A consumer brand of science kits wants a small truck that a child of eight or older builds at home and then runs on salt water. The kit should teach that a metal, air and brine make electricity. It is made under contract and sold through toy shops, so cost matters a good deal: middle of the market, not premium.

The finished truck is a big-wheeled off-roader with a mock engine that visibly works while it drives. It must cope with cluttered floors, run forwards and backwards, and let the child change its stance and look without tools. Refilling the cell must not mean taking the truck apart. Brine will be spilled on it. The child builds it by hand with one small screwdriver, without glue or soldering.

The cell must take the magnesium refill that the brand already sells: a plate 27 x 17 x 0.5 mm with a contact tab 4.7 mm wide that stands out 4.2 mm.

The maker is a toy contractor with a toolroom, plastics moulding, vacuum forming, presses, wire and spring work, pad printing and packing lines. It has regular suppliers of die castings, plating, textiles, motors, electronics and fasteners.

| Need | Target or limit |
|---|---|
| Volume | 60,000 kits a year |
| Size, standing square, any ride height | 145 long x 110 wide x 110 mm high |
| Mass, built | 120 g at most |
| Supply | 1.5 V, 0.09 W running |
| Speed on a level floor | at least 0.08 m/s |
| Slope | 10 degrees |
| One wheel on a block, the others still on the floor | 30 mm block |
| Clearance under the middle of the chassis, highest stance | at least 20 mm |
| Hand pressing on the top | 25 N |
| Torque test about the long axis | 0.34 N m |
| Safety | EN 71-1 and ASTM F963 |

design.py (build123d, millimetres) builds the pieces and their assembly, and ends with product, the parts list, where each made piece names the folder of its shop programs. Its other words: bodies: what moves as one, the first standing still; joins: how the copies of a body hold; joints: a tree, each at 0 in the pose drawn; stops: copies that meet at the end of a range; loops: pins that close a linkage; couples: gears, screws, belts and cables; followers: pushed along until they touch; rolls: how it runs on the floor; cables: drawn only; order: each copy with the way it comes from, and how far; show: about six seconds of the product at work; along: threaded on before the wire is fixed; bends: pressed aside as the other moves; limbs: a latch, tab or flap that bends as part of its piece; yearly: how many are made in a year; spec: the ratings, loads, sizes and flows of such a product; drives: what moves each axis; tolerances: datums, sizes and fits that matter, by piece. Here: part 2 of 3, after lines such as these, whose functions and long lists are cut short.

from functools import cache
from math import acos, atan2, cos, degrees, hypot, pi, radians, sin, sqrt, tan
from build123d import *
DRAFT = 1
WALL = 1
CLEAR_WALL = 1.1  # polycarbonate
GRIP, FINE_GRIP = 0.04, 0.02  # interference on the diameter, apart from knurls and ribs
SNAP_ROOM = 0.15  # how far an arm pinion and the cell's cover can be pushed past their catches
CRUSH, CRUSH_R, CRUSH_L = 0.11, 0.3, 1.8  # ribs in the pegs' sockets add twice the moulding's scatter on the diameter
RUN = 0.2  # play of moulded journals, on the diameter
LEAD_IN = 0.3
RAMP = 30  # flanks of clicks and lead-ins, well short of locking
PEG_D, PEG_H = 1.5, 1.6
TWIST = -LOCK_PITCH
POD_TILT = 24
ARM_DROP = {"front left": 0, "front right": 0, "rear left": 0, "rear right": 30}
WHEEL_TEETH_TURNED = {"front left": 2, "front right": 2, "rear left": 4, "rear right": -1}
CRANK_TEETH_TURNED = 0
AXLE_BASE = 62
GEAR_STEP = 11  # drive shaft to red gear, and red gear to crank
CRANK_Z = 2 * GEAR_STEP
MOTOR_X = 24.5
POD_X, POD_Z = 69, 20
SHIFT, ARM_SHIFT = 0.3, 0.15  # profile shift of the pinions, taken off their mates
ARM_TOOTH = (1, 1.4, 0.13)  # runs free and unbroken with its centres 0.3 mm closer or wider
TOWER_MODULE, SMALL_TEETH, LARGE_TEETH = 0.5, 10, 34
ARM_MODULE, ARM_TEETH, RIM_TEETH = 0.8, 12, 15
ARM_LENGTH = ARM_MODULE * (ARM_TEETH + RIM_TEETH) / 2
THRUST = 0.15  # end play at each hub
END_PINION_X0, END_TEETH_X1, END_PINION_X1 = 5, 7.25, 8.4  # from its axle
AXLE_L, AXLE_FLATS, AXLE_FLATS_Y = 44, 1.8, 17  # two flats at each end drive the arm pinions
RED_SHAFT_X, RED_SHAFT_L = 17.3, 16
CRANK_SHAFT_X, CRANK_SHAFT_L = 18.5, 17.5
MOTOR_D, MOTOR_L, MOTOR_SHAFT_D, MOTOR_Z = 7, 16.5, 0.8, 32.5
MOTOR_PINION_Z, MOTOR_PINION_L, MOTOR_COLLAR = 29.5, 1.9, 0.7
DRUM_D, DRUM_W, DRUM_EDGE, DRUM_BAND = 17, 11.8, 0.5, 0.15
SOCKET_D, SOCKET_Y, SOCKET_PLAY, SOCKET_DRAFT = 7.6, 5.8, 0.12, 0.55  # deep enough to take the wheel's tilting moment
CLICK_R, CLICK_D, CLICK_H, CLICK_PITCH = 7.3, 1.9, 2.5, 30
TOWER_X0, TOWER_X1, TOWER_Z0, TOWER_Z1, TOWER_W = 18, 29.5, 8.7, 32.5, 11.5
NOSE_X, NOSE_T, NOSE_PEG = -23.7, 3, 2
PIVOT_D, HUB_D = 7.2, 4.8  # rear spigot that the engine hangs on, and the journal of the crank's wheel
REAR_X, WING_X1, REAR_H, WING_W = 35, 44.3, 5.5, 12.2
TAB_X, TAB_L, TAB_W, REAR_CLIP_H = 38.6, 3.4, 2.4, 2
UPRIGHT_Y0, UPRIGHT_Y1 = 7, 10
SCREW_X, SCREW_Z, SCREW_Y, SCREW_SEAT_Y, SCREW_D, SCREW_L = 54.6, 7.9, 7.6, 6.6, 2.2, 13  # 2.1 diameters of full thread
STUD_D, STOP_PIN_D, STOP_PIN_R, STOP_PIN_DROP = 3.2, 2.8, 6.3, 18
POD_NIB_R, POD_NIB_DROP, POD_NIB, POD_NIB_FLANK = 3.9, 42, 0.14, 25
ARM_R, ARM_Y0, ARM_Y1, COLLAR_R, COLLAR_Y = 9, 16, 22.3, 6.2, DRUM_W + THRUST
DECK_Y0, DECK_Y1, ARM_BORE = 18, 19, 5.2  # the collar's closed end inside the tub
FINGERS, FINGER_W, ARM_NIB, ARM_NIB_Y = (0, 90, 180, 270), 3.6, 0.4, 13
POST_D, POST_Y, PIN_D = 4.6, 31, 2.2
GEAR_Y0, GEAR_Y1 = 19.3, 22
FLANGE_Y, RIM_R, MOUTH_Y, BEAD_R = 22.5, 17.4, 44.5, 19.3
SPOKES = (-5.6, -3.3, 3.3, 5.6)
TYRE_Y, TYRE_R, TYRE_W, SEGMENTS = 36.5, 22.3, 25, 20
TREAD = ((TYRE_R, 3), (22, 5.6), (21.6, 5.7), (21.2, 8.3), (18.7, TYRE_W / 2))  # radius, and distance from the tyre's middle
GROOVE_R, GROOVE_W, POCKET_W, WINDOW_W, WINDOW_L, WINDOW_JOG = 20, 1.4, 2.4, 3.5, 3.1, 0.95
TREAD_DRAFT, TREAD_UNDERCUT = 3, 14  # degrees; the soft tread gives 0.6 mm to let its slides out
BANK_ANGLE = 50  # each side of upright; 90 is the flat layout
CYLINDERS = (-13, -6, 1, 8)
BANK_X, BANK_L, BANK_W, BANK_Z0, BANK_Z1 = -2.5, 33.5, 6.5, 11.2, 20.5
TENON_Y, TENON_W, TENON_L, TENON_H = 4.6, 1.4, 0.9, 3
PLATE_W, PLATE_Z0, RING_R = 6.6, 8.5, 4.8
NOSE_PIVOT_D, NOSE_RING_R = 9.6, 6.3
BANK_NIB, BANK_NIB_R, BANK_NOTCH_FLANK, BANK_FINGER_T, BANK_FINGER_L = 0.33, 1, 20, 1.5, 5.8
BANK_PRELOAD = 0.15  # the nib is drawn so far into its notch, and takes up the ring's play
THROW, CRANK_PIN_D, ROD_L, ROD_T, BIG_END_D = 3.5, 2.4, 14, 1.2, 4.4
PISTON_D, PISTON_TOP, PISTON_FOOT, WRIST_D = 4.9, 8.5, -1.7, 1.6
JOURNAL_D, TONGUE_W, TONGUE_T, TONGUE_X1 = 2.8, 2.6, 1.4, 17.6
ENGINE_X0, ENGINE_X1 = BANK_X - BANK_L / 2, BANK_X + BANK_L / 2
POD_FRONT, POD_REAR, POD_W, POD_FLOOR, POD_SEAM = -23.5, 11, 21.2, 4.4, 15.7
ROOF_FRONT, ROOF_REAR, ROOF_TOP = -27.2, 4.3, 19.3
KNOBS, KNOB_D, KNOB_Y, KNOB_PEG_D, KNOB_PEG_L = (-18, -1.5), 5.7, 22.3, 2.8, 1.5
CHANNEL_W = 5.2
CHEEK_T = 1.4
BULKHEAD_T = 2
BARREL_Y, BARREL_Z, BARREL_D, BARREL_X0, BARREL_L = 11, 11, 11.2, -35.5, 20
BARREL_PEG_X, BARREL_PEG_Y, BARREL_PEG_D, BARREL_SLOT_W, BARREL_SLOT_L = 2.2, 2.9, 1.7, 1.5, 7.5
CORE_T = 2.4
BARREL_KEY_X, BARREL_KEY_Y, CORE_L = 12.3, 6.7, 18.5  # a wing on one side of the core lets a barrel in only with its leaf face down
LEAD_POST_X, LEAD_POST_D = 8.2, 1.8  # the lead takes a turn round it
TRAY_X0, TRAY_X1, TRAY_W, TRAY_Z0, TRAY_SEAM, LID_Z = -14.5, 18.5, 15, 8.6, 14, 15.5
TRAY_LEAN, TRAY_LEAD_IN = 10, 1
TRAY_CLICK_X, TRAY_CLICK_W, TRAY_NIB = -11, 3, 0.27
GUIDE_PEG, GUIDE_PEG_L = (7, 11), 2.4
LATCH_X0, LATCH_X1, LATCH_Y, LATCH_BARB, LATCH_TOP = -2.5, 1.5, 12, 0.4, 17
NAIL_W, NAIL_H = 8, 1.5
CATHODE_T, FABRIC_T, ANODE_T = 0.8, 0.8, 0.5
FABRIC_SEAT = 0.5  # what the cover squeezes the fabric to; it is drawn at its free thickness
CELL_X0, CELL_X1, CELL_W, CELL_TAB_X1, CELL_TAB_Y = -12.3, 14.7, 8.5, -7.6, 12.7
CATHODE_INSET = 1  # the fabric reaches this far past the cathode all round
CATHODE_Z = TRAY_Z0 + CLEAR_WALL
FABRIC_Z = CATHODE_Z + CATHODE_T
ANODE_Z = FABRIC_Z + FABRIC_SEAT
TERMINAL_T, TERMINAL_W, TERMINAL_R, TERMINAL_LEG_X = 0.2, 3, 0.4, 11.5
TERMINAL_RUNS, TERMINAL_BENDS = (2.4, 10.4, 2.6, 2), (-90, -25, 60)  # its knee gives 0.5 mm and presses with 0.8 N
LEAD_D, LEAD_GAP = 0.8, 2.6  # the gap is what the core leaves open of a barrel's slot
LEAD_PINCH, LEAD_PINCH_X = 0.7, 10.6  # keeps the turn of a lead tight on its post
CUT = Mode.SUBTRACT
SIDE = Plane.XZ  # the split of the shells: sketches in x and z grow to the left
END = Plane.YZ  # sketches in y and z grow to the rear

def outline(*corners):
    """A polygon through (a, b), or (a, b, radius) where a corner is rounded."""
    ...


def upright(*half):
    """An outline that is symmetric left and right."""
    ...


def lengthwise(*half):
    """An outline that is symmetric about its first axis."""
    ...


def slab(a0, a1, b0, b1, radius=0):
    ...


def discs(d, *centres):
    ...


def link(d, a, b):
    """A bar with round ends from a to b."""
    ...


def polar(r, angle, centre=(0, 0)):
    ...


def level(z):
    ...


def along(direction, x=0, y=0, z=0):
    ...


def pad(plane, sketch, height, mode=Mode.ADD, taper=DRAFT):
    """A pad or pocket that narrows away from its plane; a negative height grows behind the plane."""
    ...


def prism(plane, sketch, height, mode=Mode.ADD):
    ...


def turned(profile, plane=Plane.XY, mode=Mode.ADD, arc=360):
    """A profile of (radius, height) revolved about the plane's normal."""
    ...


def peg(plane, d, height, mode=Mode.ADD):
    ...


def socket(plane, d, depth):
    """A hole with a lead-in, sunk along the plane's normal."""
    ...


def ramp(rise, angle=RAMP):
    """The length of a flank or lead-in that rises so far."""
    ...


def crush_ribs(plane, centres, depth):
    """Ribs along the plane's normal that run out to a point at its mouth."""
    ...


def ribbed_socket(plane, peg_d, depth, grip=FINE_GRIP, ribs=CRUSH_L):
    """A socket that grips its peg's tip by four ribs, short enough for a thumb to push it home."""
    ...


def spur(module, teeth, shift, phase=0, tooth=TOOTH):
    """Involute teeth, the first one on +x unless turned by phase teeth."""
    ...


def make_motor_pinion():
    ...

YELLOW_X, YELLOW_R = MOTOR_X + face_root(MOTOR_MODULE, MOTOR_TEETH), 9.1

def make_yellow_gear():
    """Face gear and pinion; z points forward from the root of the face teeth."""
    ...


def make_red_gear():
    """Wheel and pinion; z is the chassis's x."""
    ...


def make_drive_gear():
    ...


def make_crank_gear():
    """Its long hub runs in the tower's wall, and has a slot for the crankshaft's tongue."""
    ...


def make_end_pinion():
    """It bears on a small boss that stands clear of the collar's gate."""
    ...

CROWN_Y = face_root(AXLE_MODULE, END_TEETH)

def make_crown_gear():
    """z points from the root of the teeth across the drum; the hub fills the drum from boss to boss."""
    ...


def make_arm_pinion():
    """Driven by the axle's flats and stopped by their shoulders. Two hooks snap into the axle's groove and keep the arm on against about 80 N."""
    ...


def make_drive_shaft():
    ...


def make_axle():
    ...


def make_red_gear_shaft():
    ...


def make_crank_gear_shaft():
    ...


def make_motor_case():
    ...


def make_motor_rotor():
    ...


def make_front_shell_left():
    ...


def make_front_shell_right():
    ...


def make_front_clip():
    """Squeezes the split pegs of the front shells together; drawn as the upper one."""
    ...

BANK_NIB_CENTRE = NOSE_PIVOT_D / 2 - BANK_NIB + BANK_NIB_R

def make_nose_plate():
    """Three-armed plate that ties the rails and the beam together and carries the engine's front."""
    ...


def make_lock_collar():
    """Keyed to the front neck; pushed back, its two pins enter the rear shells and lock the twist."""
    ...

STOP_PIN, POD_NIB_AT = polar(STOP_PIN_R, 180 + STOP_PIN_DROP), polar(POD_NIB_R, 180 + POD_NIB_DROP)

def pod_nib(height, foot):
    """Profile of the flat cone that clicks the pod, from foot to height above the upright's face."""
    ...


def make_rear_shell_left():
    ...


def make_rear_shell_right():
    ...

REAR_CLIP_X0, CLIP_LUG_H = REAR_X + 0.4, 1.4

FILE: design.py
def make_rear_clip():
    """Squeezes the split tab of the rear shells together; drawn as the upper one."""
    top = REAR_H + REAR_CLIP_H
    with BuildPart() as clip:
        prism(level(REAR_H), slab(REAR_CLIP_X0, 43, -2.7, 2.7), REAR_CLIP_H)
        prism(level(REAR_H), slab(41.5, 45, -3.2, 3.2, 1.3), REAR_CLIP_H)
        prism(level(REAR_H), slab(TAB_X - 0.6, TAB_X + 0.6, -3.3, 3.3), CLIP_LUG_H)
        for y in (-1.5, 1.5):
            turned([(0, 0), (1.15, 0), (1.15, 0.5, 0.3), (0, 0.6)], along((0, 0, 1), 43.3, y, top))
        prism(level(REAR_H), slab(TAB_X - (TAB_L - FINE_GRIP) / 2, TAB_X + (TAB_L - FINE_GRIP) / 2, (GRIP - TAB_W) / 2, (TAB_W - GRIP) / 2), REAR_CLIP_H, CUT)
        end, side = TAB_L / 2 - CRUSH + CRUSH_R, TAB_W / 2 - CRUSH + CRUSH_R
        crush_ribs(level(REAR_H), [(TAB_X + a * x, b * y) for x, y in ((1, side), (end, 0.6)) for a in (-1, 1) for b in (-1, 1)], REAR_CLIP_H)
    return clip.part


# Arms and wheels

HUB_PIN_L, HUB_PIN_HEAD, HUB_PIN_R = 5.5, 2, 2.9
ARM_FLOOR, COLLAR_BORE_R = ARM_Y0 + CLEAR_WALL, COLLAR_R - CLEAR_WALL


def finger_window(turn, end, mode=Mode.ADD):
    """The gap round a finger, from the deck to end: behind it, and along both its sides."""
    behind = discs(2 * (COLLAR_R + WALL + 0.05)) - discs(2 * COLLAR_R - 0.3)
    sides = slab(COLLAR_BORE_R - 1.3, COLLAR_R, -COLLAR_R, COLLAR_R) - slab(0, ARM_R, -FINGER_W / 2, FINGER_W / 2) - discs(2 * COLLAR_BORE_R - 0.5)
    reach = slab(0, ARM_R, -FINGER_W / 2 - WALL - 0.1, FINGER_W / 2 + WALL + 0.1)
    pad(level(DECK_Y1), Rot(Z=turn) * ((behind + sides) & reach), end - DECK_Y1, mode, 0.55)


def make_arm():
    """Open gear tub. Its hub turns all round in the drum, and four fingers of its collar click over the drum's pegs every 30 degrees."""
    root, wheel, back = (0, 0), (ARM_LENGTH, 0), level(ARM_Y0)
    hub_r = lambda y: (SOCKET_D - SOCKET_PLAY) / 2 + (y - DRUM_W) * tan(radians(SOCKET_DRAFT))
    hub_end, thrust_y, crest = SOCKET_Y + RUN, GEAR_Y0 - THRUST, CLICK_R - CLICK_D / 2 + ARM_NIB
    with BuildPart() as arm:
        pad(back, link(2 * ARM_R, root, wheel), ARM_Y1 - ARM_Y0)
        pad(level(ARM_Y1), link(2 * (ARM_R - CLEAR_WALL - 0.1), root, wheel), ARM_FLOOR - ARM_Y1, CUT)
        turned([(0, ARM_Y0 + 0.5), (POST_D / 2 + 0.9, ARM_Y0 + 0.5), (POST_D / 2 + 0.9, thrust_y), (POST_D / 2, thrust_y), (POST_D / 2 - 0.13, POST_Y - LEAD_IN), (POST_D / 2 - 0.4, POST_Y), (0, POST_Y)], along((0, 0, 1), ARM_LENGTH))
        for rib in (slab(ARM_LENGTH - 0.55, ARM_LENGTH + 0.55, 0.6 - ARM_R, ARM_R - 0.6), slab(ARM_LENGTH, ARM_LENGTH + ARM_R - 0.6, -0.55, 0.55)):
            prism(level(ARM_FLOOR), rib, DECK_Y1 - ARM_FLOOR)
        turned([(1.5, 0), (1.5, 1), (0, 1), (0, -0.5), (3.1, -0.5), (3.1, 0), (2.8, 0.5), (2.3, 0.5), (2.3, 0)], along((0, 0, 1), ARM_LENGTH, 0, ARM_Y0), CUT)
        ribbed_socket(along((0, 0, -1), ARM_LENGTH, 0, POST_Y), PIN_D, HUB_PIN_L + RUN, ribs=HUB_PIN_L / 2)
        pad(back, discs(PIN_D, wheel), POST_Y - HUB_PIN_L - RUN - CLEAR_WALL - ARM_Y0, CUT)
        # Collar, closed by a deck inside the tub
        for end in (COLLAR_Y, DECK_Y1):
            pad(back, discs(2 * COLLAR_R), end - ARM_Y0)
        pad(level(COLLAR_Y), discs(2 * COLLAR_BORE_R), DECK_Y0 - COLLAR_Y, CUT)
        # Hub, with four ribs to the collar and a bore that pilots the pinion
        turned([(0, thrust_y), (hub_r(DECK_Y0), thrust_y), (hub_r(DECK_Y0), DECK_Y0), (hub_r(hub_end), hub_end + LEAD_IN), (hub_r(hub_end) - LEAD_IN, hub_end), (0, hub_end)])
        for turn in FINGERS[:2]:
            pad(level(DECK_Y0), link(CLEAR_WALL, polar(-COLLAR_BORE_R, turn + 45), polar(COLLAR_BORE_R, turn + 45)), COLLAR_Y + 0.4 - DECK_Y0, taper=0.55)
        turned([(0, hub_end), (ARM_BORE / 2 + 0.12, hub_end), (ARM_BORE / 2, thrust_y - 0.5), (ARM_BORE / 2 + LEAD_IN, thrust_y), (0, thrust_y)], mode=CUT)
        # The fingers hang from the deck, so they click alike both ways; two at a time hold with about 30 N mm
        nib = lengthwise((COLLAR_R - 0.5, FINGER_W / 2 - 0.1), (crest - (FINGER_W / 2 - 0.58) * tan(radians(RAMP)), FINGER_W / 2 - 0.1), (crest, 0.48))
        for turn in FINGERS:
            finger_window(turn, COLLAR_Y, CUT)
            prism(level(COLLAR_Y), Rot(Z=turn) * nib, ARM_NIB_Y - COLLAR_Y)
    return arm.part


RIM_CONE = ((11, 28), (12.2, 27.6), (RIM_R, 34.8))  # lip of the opening, and the outside of the cone
BEAD_Y0, BEAD_Y1 = TYRE_Y - 1.4, TYRE_Y + 1.4
RIM_FLANGE_R, RIM_HUB_Y = 7.2, POST_Y - THRUST


def make_rim():
    """A deep cup on two pairs of slanted spokes, with the wheel's gear on its hub."""
    with BuildPart() as spokes:
        for y in SPOKES:
            pad(level(FLANGE_Y), slab(-14, 14, y - 0.58, y + 0.58), 8, taper=0.6)
        turned([(0, FLANGE_Y + 0.5), (RIM_FLANGE_R, FLANGE_Y + 0.5), (12.6, 28.6), (12.9, 30), (10.6, 30), (6, 25.6), (0, 25.6)], mode=Mode.INTERSECT)
    with BuildPart() as rim:
        turned([*RIM_CONE, (RIM_R, BEAD_Y0), (BEAD_R, BEAD_Y0), (BEAD_R - 0.05, BEAD_Y1), (RIM_R + 0.05, BEAD_Y1), (RIM_R - 0.05, MOUTH_Y), (RIM_R - 1, MOUTH_Y), (RIM_R - 1.15, 35.2), (11, 29)])
        for angle in [k * 360 / SEGMENTS for k in range(SEGMENTS)]:
            # A lug for each window of the tyre, and two ribs under each of its blocks
            prism(level(BEAD_Y0).rotated((0, 0, angle)), slab(BEAD_R - 0.5, GROOVE_R, WINDOW_JOG - WINDOW_W / 2 + 0.1, WINDOW_JOG + WINDOW_W / 2 - 0.1), BEAD_Y1 - BEAD_Y0)
            for way in (-1, 1):
                pad(level(BEAD_Y1).rotated((0, 0, angle + way * 90 / SEGMENTS)), slab(RIM_R - 0.5, RIM_R + 1, -0.48, 0.48), MOUTH_Y - 0.3 - BEAD_Y1, taper=0.55)
        add(spokes.part)
        prism(level(FLANGE_Y), discs(2 * RIM_FLANGE_R), 1.1)
        prism(level(GEAR_Y0 + 0.3), spur(ARM_MODULE, RIM_TEETH, -ARM_SHIFT, tooth=ARM_TOOTH), FLANGE_Y - GEAR_Y0 - 0.3)
        prism(level(GEAR_Y0), discs(7), 0.3)
        pad(level(FLANGE_Y + 1), discs(7.4), RIM_HUB_Y - FLANGE_Y - 1)
        pad(level(GEAR_Y0), discs(POST_D + RUN), RIM_HUB_Y - GEAR_Y0, CUT, 0.6)
    return rim.part


TREAD_PITCH = 360 / SEGMENTS
QUARTER = [k * TREAD_PITCH - 45 for k in range(SEGMENTS // 4)]  # the blocks that one slide of the mould forms, from its pull


def tread_recess(turn, width, z0, z1):
    """A groove or pocket. The mouths are alike all round, but a wall that would hook its slide leans toward the pull"""
    floor = lambda way: (GROOVE_R, way * (width / 2 - (TYRE_R - GROOVE_R) * tan(radians(max(TREAD_DRAFT, -way * turn - TREAD_UNDERCUT)))))
    prism(level(z0).rotated((0, 0, turn)), outline(floor(-1), (TYRE_R, -width / 2), (TYRE_R, width / 2), floor(1)), z1 - z0)


def make_tyre():
    """Twenty blocks on a thin web."""
    edge, shoulder = TYRE_W / 2, TREAD[-2][1]
    half = [*TREAD, (17.3, edge), (BEAD_R, 7.6)]
    radial = lambda r, turn: Plane(Rot(Z=turn) * END.offset(r).location)
    with BuildPart() as cutters:
        for turn in QUARTER:
            gap = turn + TREAD_PITCH / 2
            tread_recess(gap, GROOVE_W, -shoulder - 1, shoulder + 1)
            pad(radial(18.5, turn), slab(WINDOW_JOG - WINDOW_W / 2, WINDOW_JOG + WINDOW_W / 2, -WINDOW_L / 2, WINDOW_L / 2), 5, taper=-DRAFT)
            prism(radial(GROOVE_R, turn), slab(WINDOW_JOG, 3.3, -WINDOW_L / 2, WINDOW_L / 2), 3)
            for way in (-1, 1):
                flip = lambda *corners: outline(*[(a, way * b) for a, b in corners])
                tread_recess(turn, POCKET_W, way * 3.5, way * (shoulder - 0.15))
                prism(radial(16, gap), flip((-0.35, shoulder), (0.35, shoulder), (0.55, edge + 1), (-0.55, edge + 1)), 7)  # slit
                for offset_y in (-1.4, 0.75):  # sipes on the shoulder
                    prism(Plane(Rot(Z=turn) * SIDE.offset(offset_y).location), flip((21.5, 8.7), (20.5, 8.7), (18.3, edge + 0.1), (20, edge + 0.1)), 0.65)
    with BuildPart() as tyre:
        turned([*half, *[(r, -z) for r, z in reversed(half)]], level(0).rotated((0, 0, 40)))
        with PolarLocations(0, 4):
            add(cutters.part, mode=CUT)
    return tyre.part


def slotted_face(z):
    """The mock screw head of hub pins and pod knobs."""
    prism(level(z), discs(3.5), -0.45, CUT)
    prism(level(z), slab(-1.8, 1.8, -0.45, 0.45), -0.45)


def make_hub_pin():
    with BuildPart() as pin:
        turned([(0, -HUB_PIN_L), (PIN_D / 2 - LEAD_IN, -HUB_PIN_L), (PIN_D / 2 - 0.03, -HUB_PIN_L + 0.6), (PIN_D / 2, -1.8), (PIN_D / 2, 0), (HUB_PIN_R, 0), (HUB_PIN_R, HUB_PIN_HEAD - 0.6), (HUB_PIN_R - 0.5, HUB_PIN_HEAD), (0, HUB_PIN_HEAD)])
        slotted_face(HUB_PIN_HEAD)
    return pin.part


# Engine: z runs up the bank from the crank axis

SKIRT_Z = 14


def make_bank():
    base, skirt = level(BANK_Z0), level(SKIRT_Z)
    with BuildPart() as bank:
        prism(base, slab(ENGINE_X0, ENGINE_X1, -BANK_W, BANK_W), SKIRT_Z - BANK_Z0)
        pad(skirt, slab(ENGINE_X0 + 0.1, ENGINE_X1 - 0.1, -4.9, 4.9), BANK_Z1 - 0.7 - SKIRT_Z)
        for x0 in (ENGINE_X0, ENGINE_X1 - 1.4):  # end flanges
            pad(skirt, slab(x0, x0 + 1.4, -BANK_W, BANK_W), BANK_Z1 - SKIRT_Z, taper=0.6)
        for x in CYLINDERS:  # water jacket, rib and head ring of each cylinder
            turned([(0, SKIRT_Z), (5.9, SKIRT_Z), (5.8, 18), (4.6, BANK_Z1 - 0.9), (0, BANK_Z1 - 0.9)], along((0, 0, 1), x))
            pad(skirt, slab(x - 1.5, x + 1.5, 0.1 - BANK_W, BANK_W - 0.1), BANK_Z1 - 0.5 - SKIRT_Z)
            turned([(0, 19), (3.7, 19), (3.7, BANK_Z1 - 0.4), (3.3, BANK_Z1), (0, BANK_Z1)], along((0, 0, 1), x))
        for y in (-TENON_Y, TENON_Y):
            ends = [(ENGINE_X0 - TENON_L, TENON_W / 2 - RUN), (ENGINE_X0 - TENON_L + LEAD_IN, TENON_W / 2), (ENGINE_X1 + TENON_L - LEAD_IN, TENON_W / 2), (ENGINE_X1 + TENON_L, TENON_W / 2 - RUN)]
            prism(base, Pos(0, y) * lengthwise(*ends), TENON_H - 0.4)
        # Hollow from below round four liners
        prism(base, slab(ENGINE_X0 + 1.3, ENGINE_X1 - 1.3, CLEAR_WALL - BANK_W, BANK_W - CLEAR_WALL), SKIRT_Z - CLEAR_WALL - BANK_Z0, CUT)
        for x in CYLINDERS:
            pad(base, discs(9.7, (x, 0)), 6.4, CUT)
        for x in CYLINDERS:
            pad(level(BANK_Z0 + 6.5), discs(7.5, (x, 0)), -6.2, taper=0.6)
        for x in CYLINDERS:
            turned([(0, BANK_Z0), (PISTON_D / 2 + 0.4, BANK_Z0), (PISTON_D / 2 + 0.2, BANK_Z0 + 0.8), (PISTON_D / 2 + 0.11, BANK_Z1), (0, BANK_Z1)], along((0, 0, 1), x), CUT)
    return bank.part


FRONT_PLATE_T, REAR_PLATE_T = ENGINE_X0 - NOSE_X - RUN, TOWER_X0 - ENGINE_X1 - RUN
LAP_GAP = 0.1  # each ring stops this short of the middle of the lap


def end_plate(x, thickness, lap, pivot_d, ring_r, *lug):
    """The ring and the mortises of an end plate that grows from the bank's end at x; lap 0 has its ring next to the bank, lap 1 beyond that one."""
    half = thickness / 2
    gap = LAP_GAP if half > 0 else -LAP_GAP
    ring = END.offset(x + lap * (half + gap))
    for part in (discs(2 * ring_r), upright((RING_R - 0.05, 0.5), (3.9, PLATE_Z0 + 2.5)), *lug):
        prism(ring, part, half - gap)
    socket(along((-half, 0, 0), ring.origin.X + half - gap), pivot_d + RUN, abs(half - gap))
    for y in (-TENON_Y, TENON_Y):
        prism(END.offset(x), slab(y - (TENON_W - GRIP) / 2, y + (TENON_W - GRIP) / 2, BANK_Z0, BANK_Z0 + TENON_H - 0.4), TENON_L * half / abs(half), CUT)
    return ring, half - gap


PLATE = upright((PLATE_W - 1.5, PLATE_Z0), (PLATE_W, PLATE_Z0 + 1.5), (PLATE_W, BANK_Z1, 0.8))
PLATE_DOTS = [(y, z) for y in (-4.9, 4.9) for z in (15.6, 18.8)]


def front_plate(lap, side):
    """A straight finger under the ring, rooted on the bank's outer side, clicks into the spigot and holds with about 20 N mm both ways."""
    face = END.offset(ENGINE_X0 - FRONT_PLATE_T)
    handed = lambda *corners: outline(*[(side * c[0], *c[1:]) for c in corners])
    top = -NOSE_PIVOT_D / 2 - RUN
    root_y, foot, gap = BANK_FINGER_L + 1.9, top - BANK_FINGER_T, top + 1.1
    with BuildPart() as plate:
        prism(END.offset(ENGINE_X0), PLATE, -FRONT_PLATE_T)
        prism(face, discs(9, (0, BANK_Z1 - 3.3)), FRONT_PLATE_T / 2 + LAP_GAP)
        prism(face, upright((3.2, 11.2), (2.6, 14.8), (3.2, 18.4)), 2.9, CUT)
        prism(face, discs(1, *PLATE_DOTS[1::2], (-4.9, 11.4), (4.9, 11.4)), 0.8, CUT)
        ring, width = end_plate(ENGINE_X0, -FRONT_PLATE_T, lap, NOSE_PIVOT_D, NOSE_RING_R, handed((3.9, PLATE_Z0), (root_y, 2.5), (root_y, foot, 1.6), (3.9, foot)))
        # Finger and nib
        prism(ring, handed((-3.6, 0), (3.6, 0), (3.6, gap), (BANK_FINGER_L, gap, 0.5), (BANK_FINGER_L, top, 0.5), (3.6, top), (3.6, foot - 1), (-NOSE_RING_R, foot - 1), (-NOSE_RING_R, gap), (-3.6, gap)), width, CUT)
        prism(ring, handed((-1.3, top), (4, top), (4, foot), (3.5, foot), (-1.3, top - 1.05)), width)
        prism(ring, discs(2 * BANK_NIB_R, (0, BANK_PRELOAD - BANK_NIB_CENTRE)) & slab(-2, 2, top - 0.1, 0), width)
    return plate.part


def rear_plate(lap):
    half = REAR_PLATE_T / 2
    with BuildPart() as plate:
        prism(END.offset(ENGINE_X1), PLATE, half + LAP_GAP)
        for wide, high in ((9, 0.6), (7.2, half - LAP_GAP)):  # mock timing cover
            prism(END.offset(ENGINE_X1 + half + LAP_GAP), link(wide, (0, 13.2), (0, 15.2)), high)
        prism(END.offset(ENGINE_X1 + half + LAP_GAP), discs(1, *PLATE_DOTS[1::2]), -0.5, CUT)
        end_plate(ENGINE_X1, REAR_PLATE_T, lap, PIVOT_D, RING_R)
        prism(END.offset(ENGINE_X1), link(4.8, (0, 13.2), (0, 15.2)), 2.2, CUT)  # cored out
    return plate.part


def make_front_plate_left():
    return front_plate(0, -1)


def make_front_plate_right():
    return front_plate(1, 1)


def make_rear_plate_left():
    return rear_plate(0)


def make_rear_plate_right():
    return rear_plate(1)


THROWS = (-THROW, THROW, -THROW, THROW)
CRANK_X0 = NOSE_X - 1


def make_crankshaft():
    """A flat crank with four throws; two rods share each pin."""
    gap, web = ROD_T + 0.15, 1.3
    with BuildPart() as crank:
        peg(along((-1, 0, 0), ENGINE_X0), JOURNAL_D, ENGINE_X0 - CRANK_X0)
        prism(END.offset(ENGINE_X0), discs(4.2), CYLINDERS[0] - gap - web - ENGINE_X0)
        prism(END.offset(CYLINDERS[0]), discs(3), CYLINDERS[-1] - CYLINDERS[0])
        prism(END.offset(CYLINDERS[-1] + gap + web), discs(4.2), ENGINE_X1 - CYLINDERS[-1] - gap - web)
        for x, throw in zip(CYLINDERS, THROWS):
            prism(END.offset(x - gap - web), link(4.3, (0, 0), (0, throw)), 2 * (gap + web))
            prism(END.offset(x - gap), discs(14), 2 * gap, CUT)
            prism(END.offset(x - gap), discs(CRANK_PIN_D, (0, throw)), 2 * gap)
        prism(SIDE.offset(-TONGUE_T / 2), lengthwise((ENGINE_X1, TONGUE_W / 2), (TONGUE_X1 - 0.4, TONGUE_W / 2), (TONGUE_X1, TONGUE_W / 2 - 0.4)), TONGUE_T)
    return crank.part


def make_rod():
    """Its big end is an open clip that snaps on the crank pin."""
    jaw = CRANK_PIN_D / 2 - 0.1
    with BuildPart() as rod:
        prism(level(0), discs(BIG_END_D), ROD_T)
        prism(level(0), lengthwise((1, 1.2), (ROD_L - 1, 0.8)), ROD_T)
        prism(level(0), discs(3.4, (ROD_L, 0)), ROD_T)
        prism(level(0), discs(CRANK_PIN_D + 0.15), ROD_T, CUT)
        prism(level(0), lengthwise((0, jaw), (-1, jaw), (-2.4, jaw + 0.5)), ROD_T, CUT)
        prism(level(0), discs(WRIST_D + 0.15, (ROD_L, 0)), ROD_T, CUT)
    return rod.part


def make_piston():
    """Drawn from its wrist pin; the rod lies in a step of the skirt, where the bore keeps it on the pin."""
    r, groove = PISTON_D / 2, PISTON_TOP - 3.2
    rings = [corner for z in (groove - 1.5, groove) for corner in ((r, z - 0.8), (r - 0.4, z - 0.6), (r - 0.4, z - 0.2), (r, z))]
    with BuildPart() as piston:
        turned([(0, PISTON_FOOT), (r - 0.4, PISTON_FOOT), (r, PISTON_FOOT + 0.4), *rings, (r, PISTON_TOP, 0.4), (0, PISTON_TOP)])
        prism(END, slab(-3, 3, -2, 1.9), 3, CUT)
        peg(along((1, 0, 0)), WRIST_D, 2.1)
        for way in (-1, 1):  # cored out
            prism(END.offset(way * 0.55), slab(-0.8, 0.8, 2.8, groove - 1.2), way * 3, CUT)
    return piston.part

# Pod


def crown(drop=0):
    """The end outline of the roof's curve, lowered by drop."""
    with BuildSketch() as sketch:
        with BuildLine():
            ThreePointArc((-POD_W - 1, 15.9 - drop), (-13.3, 18.45 - drop), (0, ROOF_TOP - drop))
            ThreePointArc((POD_W + 1, 15.9 - drop), (13.3, 18.45 - drop), (0, ROOF_TOP - drop))
            Polyline((POD_W + 1, 15.9 - drop), (POD_W + 1, 0), (-POD_W - 1, 0), (-POD_W - 1, 15.9 - drop))
        make_face()
    return sketch.sketch


def channel(floor, spread=0):
    return upright((CHANNEL_W + spread, floor), (CHANNEL_W + spread + 2, floor + 5))


def pod_side(x):
    """Half the pod's width at its seam."""
    return POD_W - 0.05 * (x - POD_FRONT)


def facets(corners, lift=0):
    """The plane through three corners on the right and its mirror image, both facing up and in, and lifted off them."""
    planes = []
    for side in (-1, 1):
        a, b, c = [Vector(x, side * y, z) for x, y, z in corners]
        normal = (b - a).cross(c - a)
        planes.append(Plane(a, z_dir=normal if normal.Z > 0 else -normal).offset(lift))
    return planes


def bevel(corners, lift=0):
    for plane in facets(corners, lift):
        split(bisect_by=plane, keep=Keep.TOP)


def knob_bosses():
    for x in KNOBS:
        for way in (-1, 1):
            prism(SIDE.offset(way * 12), discs(KNOB_D, (x, POD_SEAM)), way * (KNOB_Y - 12))
            peg(along((0, way, 0), x, way * KNOB_Y, POD_SEAM), KNOB_PEG_D, KNOB_PEG_L)


NOTCH = ((-13, 3.3, 0.8), (-7.6, 3.3, 2), (-4.4, 9.2), (2.2, 10), (2.8, TRAY_W))  # where the cell's cover shows through the roof
CHEEK = ((-10.5, POD_FLOOR + 0.5), (-8.4, -2.6), (-5.6, -4), (1.8, -2.8), (6.5, POD_FLOOR + 0.5))
CHEEK_Y = UPRIGHT_Y0 - 0.15
STUD_WINDOW = (-7.6, 2.3, CHEEK_Y + 0.08, 11)
STUD_L = 3.9
BARREL_SOCKET_D = BARREL_D - 2 * GRIP  # the hollow barrel gives, and pulls out at about 30 N
BELLY = ((POD_REAR, 7, POD_FLOOR), (POD_REAR, 18.6, 7.6), (POD_FRONT, 16.5, POD_FLOOR))  # the floor narrows toward the tail
TAIL_SLOPE = ((POD_REAR + 1, POD_FLOOR + 1.4), (8, 11.8), (ROOF_REAR, POD_SEAM))


def tray_nib(way, crest):
    """Plan of the ridge that clicks into the tray's side, from its crest outward."""
    foot = 0.2 + ramp(0.6)
    return outline(*[(TRAY_CLICK_X + x, way * y) for x, y in ((-0.2, crest), (0.2, crest), (foot, crest + 0.6), (-foot, crest + 0.6))])


def barrel_keyway(y):
    return slab(y, y + BARREL_KEY_Y + THRUST, BARREL_Z - 0.1, BARREL_Z + CORE_T / 2 + 0.1)


def make_pod_tub():
    seam, floor = level(POD_SEAM), level(POD_FLOOR + WALL)
    cradle, depth = BARREL_X0 + BARREL_L, lambda z: z - POD_FLOOR - WALL
    with BuildPart() as tub:
        knob_bosses()
        split(bisect_by=seam, keep=Keep.BOTTOM)
        with BuildPart(mode=Mode.PRIVATE) as body:
            pad(seam, lengthwise((POD_FRONT, POD_W), (ROOF_REAR, pod_side(ROOF_REAR)), (POD_REAR, 18.6), (POD_REAR + 0.3, 6.5), (POD_REAR - 2, 3)), POD_FLOOR - POD_SEAM)
            prism(END.offset(-30), upright((17.2, POD_FLOOR), (23, 9.6), (23, 20)), 50, Mode.INTERSECT)
            prism(SIDE.offset(-30), outline((-30, 0), (POD_REAR + 1, 0), *TAIL_SLOPE, (-30, POD_SEAM)), 60, Mode.INTERSECT)
        add(body.part)
        pad(seam, slab(POD_FRONT, POD_FRONT + 1.4, -POD_W - 0.3, POD_W + 0.3), BARREL_Z - POD_SEAM)  # the bulkhead's frame
        with BuildPart(mode=Mode.PRIVATE) as room:
            pad(seam, lengthwise((POD_FRONT + BULKHEAD_T, POD_W - 1.2), (ROOF_REAR, pod_side(ROOF_REAR) - 1.1), (POD_REAR + 2, 17.1)), POD_FLOOR + WALL - POD_SEAM)
            prism(END.offset(-30), upright((16.7, POD_FLOOR + WALL), (23, 11), (23, 20)), 50, Mode.INTERSECT)
            bevel(BELLY, WALL)
        add(room.part, mode=CUT)
        # The tray's stop, rails and flared side guides, and two posts that click it home and hold it with about 4 N
        lean = lambda z: TRAY_X0 + (TRAY_SEAM - z) * tan(radians(TRAY_LEAN)) - 0.01
        pad(floor, slab(cradle, cradle + 1.2, -16.5, 16.5), depth(9.2), taper=0.6)
        prism(SIDE.offset(-4), outline((cradle + 0.2, POD_FLOOR + WALL), (lean(POD_FLOOR + WALL), POD_FLOOR + WALL), (lean(11), 11), (cradle + 0.3, 11)), 8)
        for way in (-1, 1):
            pad(floor, slab(TRAY_X0 - 0.5, 8, way * 6.1 - 0.55, way * 6.1 + 0.55), depth(TRAY_Z0 - 0.03), taper=0.6)
            prism(SIDE.offset(way * 6.1 - 1), outline((8 - ramp(TRAY_LEAD_IN), TRAY_Z0), (8, TRAY_Z0), (8, TRAY_Z0 - TRAY_LEAD_IN)), 2, CUT)
            inner, outer, start, flare = TRAY_W + 0.08, TRAY_W + 1.32, TRAY_CLICK_X + TRAY_CLICK_W / 2 + WALL, 2.2 - ramp(TRAY_LEAD_IN)
            guide = ((start, inner), (flare, inner), (2.2, inner + TRAY_LEAD_IN), (2.2, outer + TRAY_LEAD_IN + 0.15), (flare - 0.3, outer), (start, outer))
            pad(floor, outline(*[(x, way * y) for x, y in guide]), depth(LID_Z - 0.4), taper=0.55)
            post = slab(TRAY_CLICK_X - TRAY_CLICK_W / 2, TRAY_CLICK_X + TRAY_CLICK_W / 2, way * inner, way * outer)
            pad(floor, post + tray_nib(way, TRAY_W - TRAY_NIB - 0.08), depth(TRAY_SEAM - 0.1), taper=0.55)
        # Cross ribs carry a hand's force from the sides to the hinge, and are low in the middle to let air under the tray
        with BuildPart(mode=Mode.PRIVATE) as ribs:
            for x in (STUD_WINDOW[0] - 0.8, STUD_WINDOW[1] + 0.8):
                pad(floor, slab(x - 0.7, x + 0.7, -POD_W, POD_W), TRAY_Z0 - 0.3 - POD_FLOOR - WALL)
            prism(level(TRAY_Z0 - 1.1), slab(-20, 20, -5.5, 5.5), 2, CUT)
            add(body.part, mode=Mode.INTERSECT)
        add(ribs.part)
        bevel(BELLY)
        # Sockets for the barrels
        for y in (-BARREL_Y, BARREL_Y):
            prism(END.offset(POD_FRONT), discs(BARREL_D + 2.4, (y, BARREL_Z)) & slab(-20, 20, POD_SEAM - 0.5, 20), BULKHEAD_T)
            mouth = along((1, 0, 0), POD_FRONT, y, BARREL_Z)
            socket(mouth, BARREL_SOCKET_D, BULKHEAD_T + 0.4)
            prism(END.offset(POD_FRONT), barrel_keyway(y), BULKHEAD_T + 0.4, CUT)
            crush_ribs(mouth.offset(RUN), [polar(BARREL_D / 2 - CRUSH + CRUSH_R, angle) for angle in (45, 135, 225, 315)], BULKHEAD_T - RUN)
        # Hinge bracket: two cheeks with studs, stop pins and nibs, moulded through windows in the floor
        with BuildPart(mode=Mode.PRIVATE) as bracket:
            for y0, y1 in ((-CHEEK_Y - 0.08, CHEEK_T - CHEEK_Y), (CHEEK_Y - CHEEK_T, CHEEK_Y + 0.08)):
                pad(level(POD_FLOOR + 0.5), slab(-12, 8, y0, y1), -9, taper=0.6)
            pad(level(POD_FLOOR + 0.5), slab(0.2, 1.5, 0.5 - CHEEK_Y, CHEEK_Y - 0.5), -7.2, taper=0.6)
            prism(SIDE.offset(-10), outline(*CHEEK), 20, Mode.INTERSECT)
        add(bracket.part)
        x0, x1, y0, y1 = STUD_WINDOW
        for way in (-1, 1):
            peg(along((0, way, 0), 0, way * (CHEEK_Y - 0.5)), STUD_D, STUD_L + 0.5)
            prism(level(-STUD_D), slab(-0.45, 0.45, way * (CHEEK_Y + STUD_L - 0.5), way * (CHEEK_Y + STUD_L)), 2 * STUD_D, CUT)  # mock screw slot
            peg(along((0, way, 0), STOP_PIN[0], way * (CHEEK_Y - 0.5), STOP_PIN[1]), STOP_PIN_D, 2.7)
            nib = along((0, way, 0), POD_NIB_AT[0], way * UPRIGHT_Y0, POD_NIB_AT[1])
            turned(pod_nib(POD_NIB, CHEEK_Y - UPRIGHT_Y0 - 0.05), nib)
            prism(level(POD_FLOOR), slab(x0, x1, way * y0, way * y1), 2 * WALL, CUT)
    return tub.part


def make_pod_roof():
    seam = level(POD_SEAM)
    plan = lambda inset: lengthwise((ROOF_FRONT + inset, 6), (POD_FRONT + inset - 0.3, POD_W - inset), (ROOF_REAR + inset * 3, pod_side(ROOF_REAR) - inset))
    with BuildPart() as roof:
        pad(seam, plan(0), 4)
        prism(END.offset(-30), crown(), 50, Mode.INTERSECT)
        knob_bosses()
        split(bisect_by=seam, keep=Keep.TOP)
        prism(END.offset(-30), channel(POD_SEAM + WALL), 50, CUT)
        with BuildPart(mode=Mode.PRIVATE) as room:
            prism(seam, plan(1.1), 4)
            prism(END.offset(-30), crown(1.05), 50, Mode.INTERSECT)
            prism(END.offset(-30), channel(POD_SEAM - 1, 0.4), 50, CUT)
        add(room.part, mode=CUT)
        for y in (-BARREL_Y, BARREL_Y):  # the barrels and their sockets stand into the roof
            prism(END.offset(ROOF_FRONT - 1), discs(BARREL_D + 0.3, (y, BARREL_Z)), BARREL_X0 + BARREL_L - ROOF_FRONT + 1.2, CUT)
            prism(END.offset(POD_FRONT - 0.1), discs(BARREL_D + 2.6, (y, BARREL_Z)), BULKHEAD_T + 0.2, CUT)
        prism(seam, lengthwise(*[(x - 0.15, y + 0.15, *r) for x, y, *r in NOTCH], (ROOF_REAR + 1, TRAY_W + 0.15)), 4, CUT)
        pad(seam, lengthwise((-9.7, 2), (-5.6, 9.4), (0, 9.4)), 0.55, CUT, 90 - RAMP)  # lead-in for the cell's cover
        # Raised rings mark the plus and the minus socket
        with BuildPart(mode=Mode.PRIVATE) as marks:
            for way, bars in ((1, (slab(-1.5, 1.5, -0.25, 0.25), slab(-0.25, 0.25, -1.5, 1.5))), (-1, (slab(-0.25, 0.25, -1.5, 1.5),))):
                for shape in (discs(4.7) - discs(3.9), *bars):
                    prism(level(18.2), Pos(POD_FRONT + 1, way * 10.4) * shape, 2)
            prism(END.offset(-30), crown(-0.25), 50, Mode.INTERSECT)
        add(marks.part)
    return roof.part


KNOB_L, KNOB_NECK, KNOB_RIM_R = 2.9, 0.6, 3


def make_pod_knob():
    """Pressed over a peg that is half roof and half tub."""
    with BuildPart() as knob:
        turned([(0, 0), (2.4, 0), (2.4, KNOB_NECK), (KNOB_RIM_R, KNOB_NECK), (KNOB_RIM_R, 1.5), (2.15, KNOB_L), (0, KNOB_L)])
        ribbed_socket(level(0), KNOB_PEG_D, KNOB_PEG_L + 0.03)
        slotted_face(KNOB_L)
    return knob.part


# Connectors: x runs back from the barrel's nose
BARREL_BORE = BARREL_D - 2 * WALL
CAP_L = 2


def make_barrel_half():
    r = BARREL_D / 2
    with BuildPart() as half:
        turned([(0, BARREL_L), (r - 0.6, BARREL_L - 0.1), (r, BARREL_L - 0.7), (r, 0), (BARREL_BORE / 2, 0), (BARREL_BORE / 2, BARREL_L - 1.3), (0, BARREL_L - 1.15)], along((1, 0, 0)))
        split(bisect_by=level(0), keep=Keep.TOP)
        prism(level(1), slab(-2, BARREL_SLOT_L, -BARREL_SLOT_W / 2, BARREL_SLOT_W / 2, 0.7), r, CUT)
        for y in (-BARREL_PEG_Y, BARREL_PEG_Y):
            prism(level(1), discs(BARREL_PEG_D - FINE_GRIP, (BARREL_PEG_X, y)), r, CUT)
            crush_ribs(level(3.4), [(BARREL_PEG_X + way * (BARREL_PEG_D / 2 - CRUSH + CRUSH_R), y) for way in (-1, 1)], 1.1)
        pad(level(r - 0.6), slab(LEAD_PINCH_X - 0.55, LEAD_PINCH_X + 0.55, -2, 2), CORE_T / 2 + LEAD_PINCH + 0.6 - r, taper=0.6)
        prism(level(0), slab(BARREL_L - 2, BARREL_L + 1, -TERMINAL_W / 2 - 0.2, TERMINAL_W / 2 + 0.2), CORE_T / 2 + TERMINAL_T + 0.02, CUT)
        prism(level(0), slab(BARREL_KEY_X - 0.05, CORE_L + 0.05, 0, r + 1), CORE_T / 2 + 0.02, CUT)
    return half.part


def make_barrel_core():
    """The blue nose, the pegs for both halves of the barrel, and the seat of the terminal."""
    r = BARREL_D / 2
    with BuildPart() as core:
        prism(level(-CORE_T / 2), slab(-0.5, CORE_L, -4.1, 4.1), CORE_T)
        prism(level(0), outline((BARREL_KEY_X, 4), (CORE_L, 4), (CORE_L, r + 0.1), (CORE_L - ramp(BARREL_KEY_Y - r - 0.1), BARREL_KEY_Y), (BARREL_KEY_X, BARREL_KEY_Y)), CORE_T / 2)
        peg(along((0, 0, 1), LEAD_POST_X), LEAD_POST_D, BARREL_BORE / 2 - RUN)
        for way in (-1, 1):
            pad(level(0), slab(-0.5, BARREL_SLOT_L - LEAD_GAP, 0.05 - BARREL_SLOT_W / 2, BARREL_SLOT_W / 2 - 0.05), way * (r - 0.3), taper=0.6)
            for y in (-BARREL_PEG_Y, BARREL_PEG_Y):
                peg(along((0, 0, way), BARREL_PEG_X, y), BARREL_PEG_D, 4.6)
        turned([(0, 0), (r - 0.7, -0.1), (r - 0.7, -0.9), (4, -CAP_L), (3.2, -CAP_L), (3, 0.4 - CAP_L), (2.2, 0.4 - CAP_L), (2, -CAP_L), (0, -CAP_L)], along((1, 0, 0)))
        prism(level(CORE_T / 2), slab(TERMINAL_LEG_X + 1.6, BARREL_L, -2, 2), -0.3, CUT)  # room for the leaf to bow
        prism(level(-CORE_T / 2), slab(TERMINAL_LEG_X - 0.6, TERMINAL_LEG_X + 0.6, (GRIP - TERMINAL_W) / 2, (TERMINAL_W - GRIP) / 2), CORE_T, CUT)
    return core.part


def make_terminal():
    """A leaf on a leg. The leg is pressed into the core, and the knee of the leaf bears on an electrode."""
    middle = TERMINAL_R + TERMINAL_T / 2
    with BuildPart() as terminal:
        with BuildSketch(SIDE):
            with BuildLine():
                start = (TERMINAL_LEG_X, CORE_T / 2 - TERMINAL_R - TERMINAL_RUNS[0])
                run = PolarLine(start, TERMINAL_RUNS[0], 90)
                for length, angle in zip(TERMINAL_RUNS[1:], TERMINAL_BENDS):
                    bend = JernArc(run @ 1, run % 1, middle, angle)
                    run = PolarLine(bend @ 1, length, direction=bend % 1)
            trace(line_width=TERMINAL_T)
        extrude(amount=TERMINAL_W / 2, both=True)
    return terminal.part


# Cell


def tray_plan(inset=0):
    nose = (TRAY_X0 + inset, TRAY_W - TRAY_LEAD_IN - 0.6 * inset), (TRAY_X0 + ramp(TRAY_LEAD_IN) + 0.3 * inset, TRAY_W - inset)
    return lengthwise(*nose, (3, TRAY_W - inset), (TRAY_X1 - 0.6 - inset, 12.6 - inset), (TRAY_X1 - inset, 6))


CONTACT_Y0, CONTACT_Y1 = BARREL_Y - 2.4, BARREL_Y + 2.1
AIR_SLOTS = [slab(x, x + 6, y - 1.5, y + 1.5, 0.5) for x in (-9, -1.5, 6) for y in (-4.4, 0, 4.4)]
TRAY_BEVEL = ((TRAY_X1, 8.6, TRAY_Z0), (TRAY_X1, 12.2, 12.2), (5, 14.4, TRAY_Z0))
CATHODE_FOLD = CELL_W + 0.2


def cell_outline(inset=0):
    return CELL_X0 + inset, CELL_X1 - inset, inset - CELL_W, CELL_W - inset


def cover_peg(place, side):
    return along((0, 0, -1), place[0], side * place[1], TRAY_SEAM)


def latch_window(way):
    """In the tray's floor, under the barb."""
    return slab(LATCH_X0 - 0.1, LATCH_X1 + 0.1, way * (LATCH_Y - 0.07), way * (LATCH_Y + WALL))


LATCH_Z = LID_Z + 0.02
TRAY_RIM_Z = TRAY_SEAM - SNAP_ROOM  # the latched cover rides on the stack, clear of the rim


def make_cell_tray():
    """Two latches reach through the cover and keep the stack squeezed. Pinched together with 4 N they let go, and a nail in the tail's notch lifts it."""
    floor = level(CATHODE_Z)
    with BuildPart() as tray:
        pad(level(TRAY_SEAM), tray_plan(), TRAY_Z0 - TRAY_SEAM, taper=TRAY_LEAN)
        with BuildPart(mode=Mode.PRIVATE) as room:
            pad(level(TRAY_SEAM), tray_plan(CLEAR_WALL + 0.05), CATHODE_Z - TRAY_SEAM, taper=TRAY_LEAN)
            bevel(TRAY_BEVEL, CLEAR_WALL)
        add(room.part, mode=CUT)
        split(bisect_by=level(TRAY_RIM_Z), keep=Keep.BOTTOM)
        for y in (-4.5, 0, 4.5):  # finger ribs on the tail
            pad(level(TRAY_SEAM - NAIL_H), slab(TRAY_X1 - 1.4, TRAY_X1 - 0.3, y - 0.6, y + 0.6), TRAY_Z0 - TRAY_SEAM + NAIL_H)
        prism(level(TRAY_SEAM), slab(TRAY_X1 - 2, TRAY_X1 + 1, -NAIL_W / 2, NAIL_W / 2), -NAIL_H, CUT)
        for slot in AIR_SLOTS:
            prism(level(TRAY_Z0), slot, CLEAR_WALL, CUT)
        # A stepped nest for the stack, with a ledge under each tab and a notch for each terminal
        prism(floor, slab(TRAY_X0 + 1.3, CELL_X1 + 1.4, -CELL_W - 1.2, CELL_W + 1.2), 2.6)
        prism(floor, slab(TRAY_X0 + 1.3, CELL_TAB_X1 + 1.2, 1.4 - TRAY_W, TRAY_W - 1.4), ANODE_Z - CATHODE_Z)
        prism(floor, slab(*cell_outline(CATHODE_INSET - THRUST)), 3, CUT)
        prism(level(FABRIC_Z), slab(*cell_outline(-THRUST)), 3, CUT)
        prism(floor, slab(CELL_X0 + CATHODE_INSET - THRUST, CELL_TAB_X1 + THRUST, 0, CATHODE_FOLD + ANODE_T + THRUST), 3, CUT)
        for way in (-1, 1):
            prism(level(ANODE_Z), slab(TRAY_X0 - 1, CELL_TAB_X1 + THRUST, way * (CELL_W - 1), way * (CONTACT_Y1 - 0.2)), 3, CUT)
            pad(floor, link(3.7, (GUIDE_PEG[0], way * GUIDE_PEG[1]), (GUIDE_PEG[0], way * (GUIDE_PEG[1] + 0.9))), TRAY_RIM_Z - CATHODE_Z)
            socket(cover_peg(GUIDE_PEG, way).offset(SNAP_ROOM), PEG_D + RUN, GUIDE_PEG_L + RUN)
            # The notch that clicks in the pod, with the wall thickened behind it
            prism(level(ANODE_Z), slab(TRAY_CLICK_X - 1.6, TRAY_CLICK_X + 1.6, way * (CONTACT_Y1 + 0.2), way * (TRAY_W - WALL + 0.2)), TRAY_RIM_Z - ANODE_Z)
            prism(level(TRAY_SEAM), tray_nib(way, TRAY_W - TRAY_NIB - 0.02), -3, CUT)
            # Latch
            back, barb = LATCH_Y - CLEAR_WALL - 0.07, LATCH_Y + LATCH_BARB + 0.05
            hook = ((back, CATHODE_Z), (LATCH_Y + 0.1, CATHODE_Z), (LATCH_Y + 0.1, LATCH_Z), (barb, LATCH_Z), (barb, LATCH_Z + 0.5), (barb - (LATCH_TOP - LATCH_Z - 0.5) * tan(radians(RAMP)), LATCH_TOP), (back + 0.08, LATCH_TOP))
            with BuildPart(mode=Mode.PRIVATE) as latch:
                pad(floor, slab(LATCH_X0, LATCH_X1, -TRAY_W, TRAY_W), LATCH_TOP - CATHODE_Z, taper=0.55)
                prism(END.offset(LATCH_X0), outline(*[(way * y, z) for y, z in hook]), LATCH_X1 - LATCH_X0, Mode.INTERSECT)
            add(latch.part)
            pad(level(TRAY_Z0), latch_window(way), LATCH_Z - TRAY_Z0, CUT, 0.55)
        bevel(TRAY_BEVEL)
    return tray.part


WELL_X, WELL_Z = 3.2, 15.1  # the lower, rear part of the cover's channel


def make_cell_cover():
    """Fills the roof's notch, and its two ribs press the stack together."""
    seam = level(TRAY_SEAM)
    raised = lambda inset: lengthwise(*[(x + inset, y - inset - 0.05, *r) for x, y, *r in NOTCH], (TRAY_X1 - 0.6 - inset, 12.55 - inset), (TRAY_X1 - 0.05 - inset, 6))
    with BuildPart() as cover:
        pad(seam, raised(0), 6)
        prism(END.offset(-30), crown(0.1), 50, Mode.INTERSECT)
        prism(END.offset(-30), channel(POD_SEAM + WALL), 50, CUT)
        prism(seam, tray_plan(), LID_Z - TRAY_SEAM)
        prism(SIDE.offset(-TRAY_W), outline((TRAY_X0, LID_Z), (TRAY_X0, LID_Z - 0.6), (TRAY_X0 + ramp(0.6), LID_Z)), 2 * TRAY_W, CUT)  # lead-in
        prism(END.offset(WELL_X), upright((CHANNEL_W - 0.1, WELL_Z), (CHANNEL_W, 17)), TRAY_X1 - WELL_X - 1.3, CUT)
        prism(seam, slab(CELL_X1 + 0.6, CELL_X1 + 1.7, -4.4, 4.4, 0.4), WELL_Z - TRAY_SEAM, CUT)  # slot in the tail
        with BuildPart(mode=Mode.PRIVATE) as wings:
            for way in (-1, 1):
                pad(seam, outline(*[(x, way * y) for x, y in ((4, CHANNEL_W + 1.6), (4, 13.5), (TRAY_X1 - 1.8, 11.5), (TRAY_X1 - 1.4, CHANNEL_W + 1.6))]), 5)
                pad(seam, slab(-3, 4.5, way * (CHANNEL_W + 1.6), way * 8.3), 5)
            prism(END.offset(-30), crown(0.1 + CLEAR_WALL), 50, Mode.INTERSECT)
            for x in (GUIDE_PEG[0], 10.3, 13.6):  # cross ribs
                pad(level(19), slab(x - 0.6, x + 0.6, -TRAY_W, TRAY_W), -4.4, CUT)
        add(wings.part, mode=CUT)
        prism(seam, slab(-6, WELL_X - 1.2, -4.2, 4.2), POD_SEAM - 0.1 - TRAY_SEAM, CUT)
        for way in (-1, 1):
            prism(seam, slab(CELL_X0 + 1, CELL_X1 - 1, way * (CHANNEL_W - 0.4), way * (CHANNEL_W + 0.7)), ANODE_Z + ANODE_T - TRAY_SEAM)
            prism(seam, slab(TRAY_X0 + 1.3, CELL_TAB_X1, way * CONTACT_Y0, way * CONTACT_Y1), LID_Z - TRAY_SEAM, CUT)
            prism(seam, slab(LATCH_X0 - THRUST, LATCH_X1 + THRUST, way * (LATCH_Y - CLEAR_WALL - LATCH_BARB - RUN), way * (LATCH_Y + 0.05)), LID_Z - TRAY_SEAM, CUT)
            peg(cover_peg(GUIDE_PEG, way), PEG_D, GUIDE_PEG_L)
            pad(level(18), discs(2.6, (GUIDE_PEG[0], way * GUIDE_PEG[1])), TRAY_SEAM - 18)  # a post under the wing
    return cover.part


ANODE = ((CELL_X0, CELL_W - 2), (CELL_TAB_X1 + 1, CELL_W - 2), (CELL_TAB_X1 + 1, CELL_W), (CELL_X1, CELL_W), (CELL_X1, -CELL_W), (CELL_TAB_X1, -CELL_W), (CELL_TAB_X1, -CELL_TAB_Y), (CELL_X0, -CELL_TAB_Y))
ANODE_CORNER = 0.5


def make_anode():
    with BuildPart() as anode:
        prism(level(0), outline(*[(x, y, ANODE_CORNER) for x, y in ANODE]), ANODE_T)
    return anode.part


def make_separator():
    with BuildPart() as fabric:
        prism(level(0), slab(*cell_outline(), ANODE_CORNER), FABRIC_T)
    return fabric.part


def make_cathode():
    """Carbon on nickel mesh; its bare tab is folded up to the anode's level, so that either terminal suits it."""
    top, fold = CATHODE_T + FABRIC_SEAT + ANODE_T, CATHODE_FOLD
    with BuildPart() as cathode:
        prism(level(0), slab(*cell_outline(CATHODE_INSET)), CATHODE_T)
        tab = outline((CELL_W - 2, 0), (fold + ANODE_T, 0), (fold + ANODE_T, top - ANODE_T), (CELL_TAB_Y, top - ANODE_T), (CELL_TAB_Y, top), (fold, top), (fold, ANODE_T), (CELL_W - 2, ANODE_T))
        prism(END.offset(CELL_X0 + CATHODE_INSET), tab, CELL_TAB_X1 - CELL_X0 - CATHODE_INSET)
    return cathode.part


# Where everything stands

CORNERS = {"front left": (0, -1, -1), "front right": (0, -1, 1), "rear left": (AXLE_BASE, 1, -1), "rear right": (AXLE_BASE, 1, 1)}  # axle, outward, side
SIDES = {"left": -1, "right": 1}
X, Y, Z = Vector(1, 0, 0), Vector(0, 1, 0), Vector(0, 0, 1)


def at(frame, x=0, y=0, z=0):
    return list((frame * Pos(x, y, z)).position)


def way(frame, direction):
    return list(Vector(at(frame, *direction)) - frame.position)


def arm_frame(corner):
    x, outward, side = CORNERS[corner]
    reach, drop = polar(1, ARM_DROP[corner])
    return Plane((x, 0, 0), x_dir=(outward * reach, 0, -drop), z_dir=Y * side).location


def stance():
    """The front chassis, pitched about its wheels until the lower rear tyre meets the floor."""
    hub = (arm_frame("front left") * Pos(ARM_LENGTH, 0, 0)).position
    low, high = -30, 30
    for _ in range(30):
        pitch = (low + high) / 2
        frame = Pos(0, 0, TYRE_R) * Rot(0, -pitch, 0) * Pos(-hub)
        wheel = frame * Rot(TWIST, 0, 0) * arm_frame("rear right") * Pos(ARM_LENGTH, 0, TYRE_Y)
        camber = way(wheel, Z)[2]
        if min(wheel.position.Z - abs(t * camber) - r * sqrt(1 - camber**2) for r, t in TREAD) > 0:
            high = pitch
        else:
            low = pitch
    return frame


FRONT = stance()
REAR = FRONT * Rot(TWIST, 0, 0)
POD = REAR * Pos(POD_X, 0, POD_Z) * Rot(0, POD_TILT, 0)
HALVES = {"front": FRONT, "rear": REAR}
ARMS = {corner: HALVES[corner.split()[0]] * arm_frame(corner) for corner in CORNERS}
WHEELS = {corner: ARMS[corner] * Pos(ARM_LENGTH, 0, 0) * Rot(Z=WHEEL_TEETH_TURNED[corner] * 360 / RIM_TEETH) for corner in CORNERS}
CRANK_ANGLE = CRANK_TEETH_TURNED * 360 / LARGE_TEETH
CRANK = FRONT * Pos(0, 0, CRANK_Z) * Rot(CRANK_ANGLE, 0, 0)
BANKS = {name: FRONT * Pos(0, 0, CRANK_Z) * Rot(-side * BANK_ANGLE, 0, 0) for name, side in SIDES.items()}
BARRELS = {name: POD * Pos(BARREL_X0, side * BARREL_Y, BARREL_Z) for name, side in SIDES.items()}
MOTOR = FRONT * Pos(MOTOR_X, 0, MOTOR_Z)
SCREW = REAR * along(Y, SCREW_X, SCREW_SEAT_Y, SCREW_Z).location
KNOB_PLACES = [POD * Plane((x, side * (KNOB_Y + 0.02), POD_SEAM), x_dir=X, z_dir=Y * side).location for side in SIDES.values() for x in KNOBS]


def on_shaft(frame, x=0, z=0, toward=1):
    """A gear or shaft along x, with its first tooth upward."""
    return frame * Plane((x, 0, z), x_dir=Z, z_dir=X * toward).location


def on_axle(frame, x, y, toward):
    return frame * Plane((x, y, 0), x_dir=X, z_dir=Y * toward).location


def cylinder(name, k):
    """The places of a rod and its piston."""
    side, x = SIDES[name], CYLINDERS[k]
    rise, across = polar(THROWS[k], CRANK_ANGLE + side * BANK_ANGLE)
    reach = sqrt(ROD_L**2 - across**2)
    rod = Plane((x - side * (ROD_T / 2 + 0.05) - ROD_T / 2, -across, rise), x_dir=(0, across, reach), z_dir=X)
    return BANKS[name] * rod.location, BANKS[name] * Pos(x, 0, rise + reach) * Rot(Z=90 + 90 * side)


ENGINE = [(name, *cylinder(name, k)) for name in SIDES for k in range(len(CYLINDERS))]

if __name__ == "__main__":
    front_clip, rear_clip, axle, crown_gear, end_pinion = make_front_clip(), make_rear_clip(), make_axle(), make_crown_gear(), make_end_pinion()
    arm, arm_pinion, rim, tyre, hub_pin = make_arm(), make_arm_pinion(), make_rim(), make_tyre(), make_hub_pin()
    bank, rod, piston = make_bank(), make_rod(), make_piston()
    knob, barrel_half, barrel_core, terminal = make_pod_knob(), make_barrel_half(), make_barrel_core(), make_terminal()
    assembly = Compound(children=[
        FRONT * make_front_shell_left(),  # Front shell left-1
        FRONT * make_front_shell_right(),  # Front shell right-1
        *[FRONT * Rot(turn, 0, 0) * front_clip for turn in (0, 180)],  # Front clip
        FRONT * make_nose_plate(),  # Nose plate-1
        FRONT * make_lock_collar(),  # Lock collar-1
        MOTOR * make_motor_case(),  # Motor case-1
        MOTOR * make_motor_rotor(),  # Motor rotor-1
        FRONT * Pos(MOTOR_X, 0, MOTOR_PINION_Z) * make_motor_pinion(),  # Motor pinion-1
        on_shaft(FRONT, YELLOW_X, CRANK_Z, -1) * make_yellow_gear(),  # Yellow gear-1
        on_shaft(FRONT, z=GEAR_STEP) * make_red_gear(),  # Red gear-1
        on_shaft(FRONT, RED_SHAFT_X, GEAR_STEP) * make_red_gear_shaft(),  # Red gear shaft-1
        on_shaft(CRANK) * make_crank_gear(),  # Crank gear-1
        on_shaft(CRANK, CRANK_SHAFT_X) * make_crank_gear_shaft(),  # Crank gear shaft-1
        on_shaft(FRONT) * make_drive_gear(),  # Drive gear-1
        on_shaft(FRONT, END_PINION_X0) * make_drive_shaft(),  # Drive shaft-1
        on_shaft(FRONT, END_PINION_X0) * end_pinion,  # End pinion-1
        on_shaft(REAR, AXLE_BASE - END_PINION_X0, toward=-1) * end_pinion,  # End pinion-2
        on_axle(FRONT, 0, CROWN_Y, -1) * crown_gear,  # Crown gear-1
        on_axle(REAR, AXLE_BASE, -CROWN_Y, 1) * Rot(Z=180) * crown_gear,  # Crown gear-2
        on_axle(FRONT, 0, -AXLE_L / 2, 1) * axle,  # Axle-1
        on_axle(REAR, AXLE_BASE, -AXLE_L / 2, 1) * axle,  # Axle-2
        REAR * make_rear_shell_left(),  # Rear shell left-1
        REAR * make_rear_shell_right(),  # Rear shell right-1
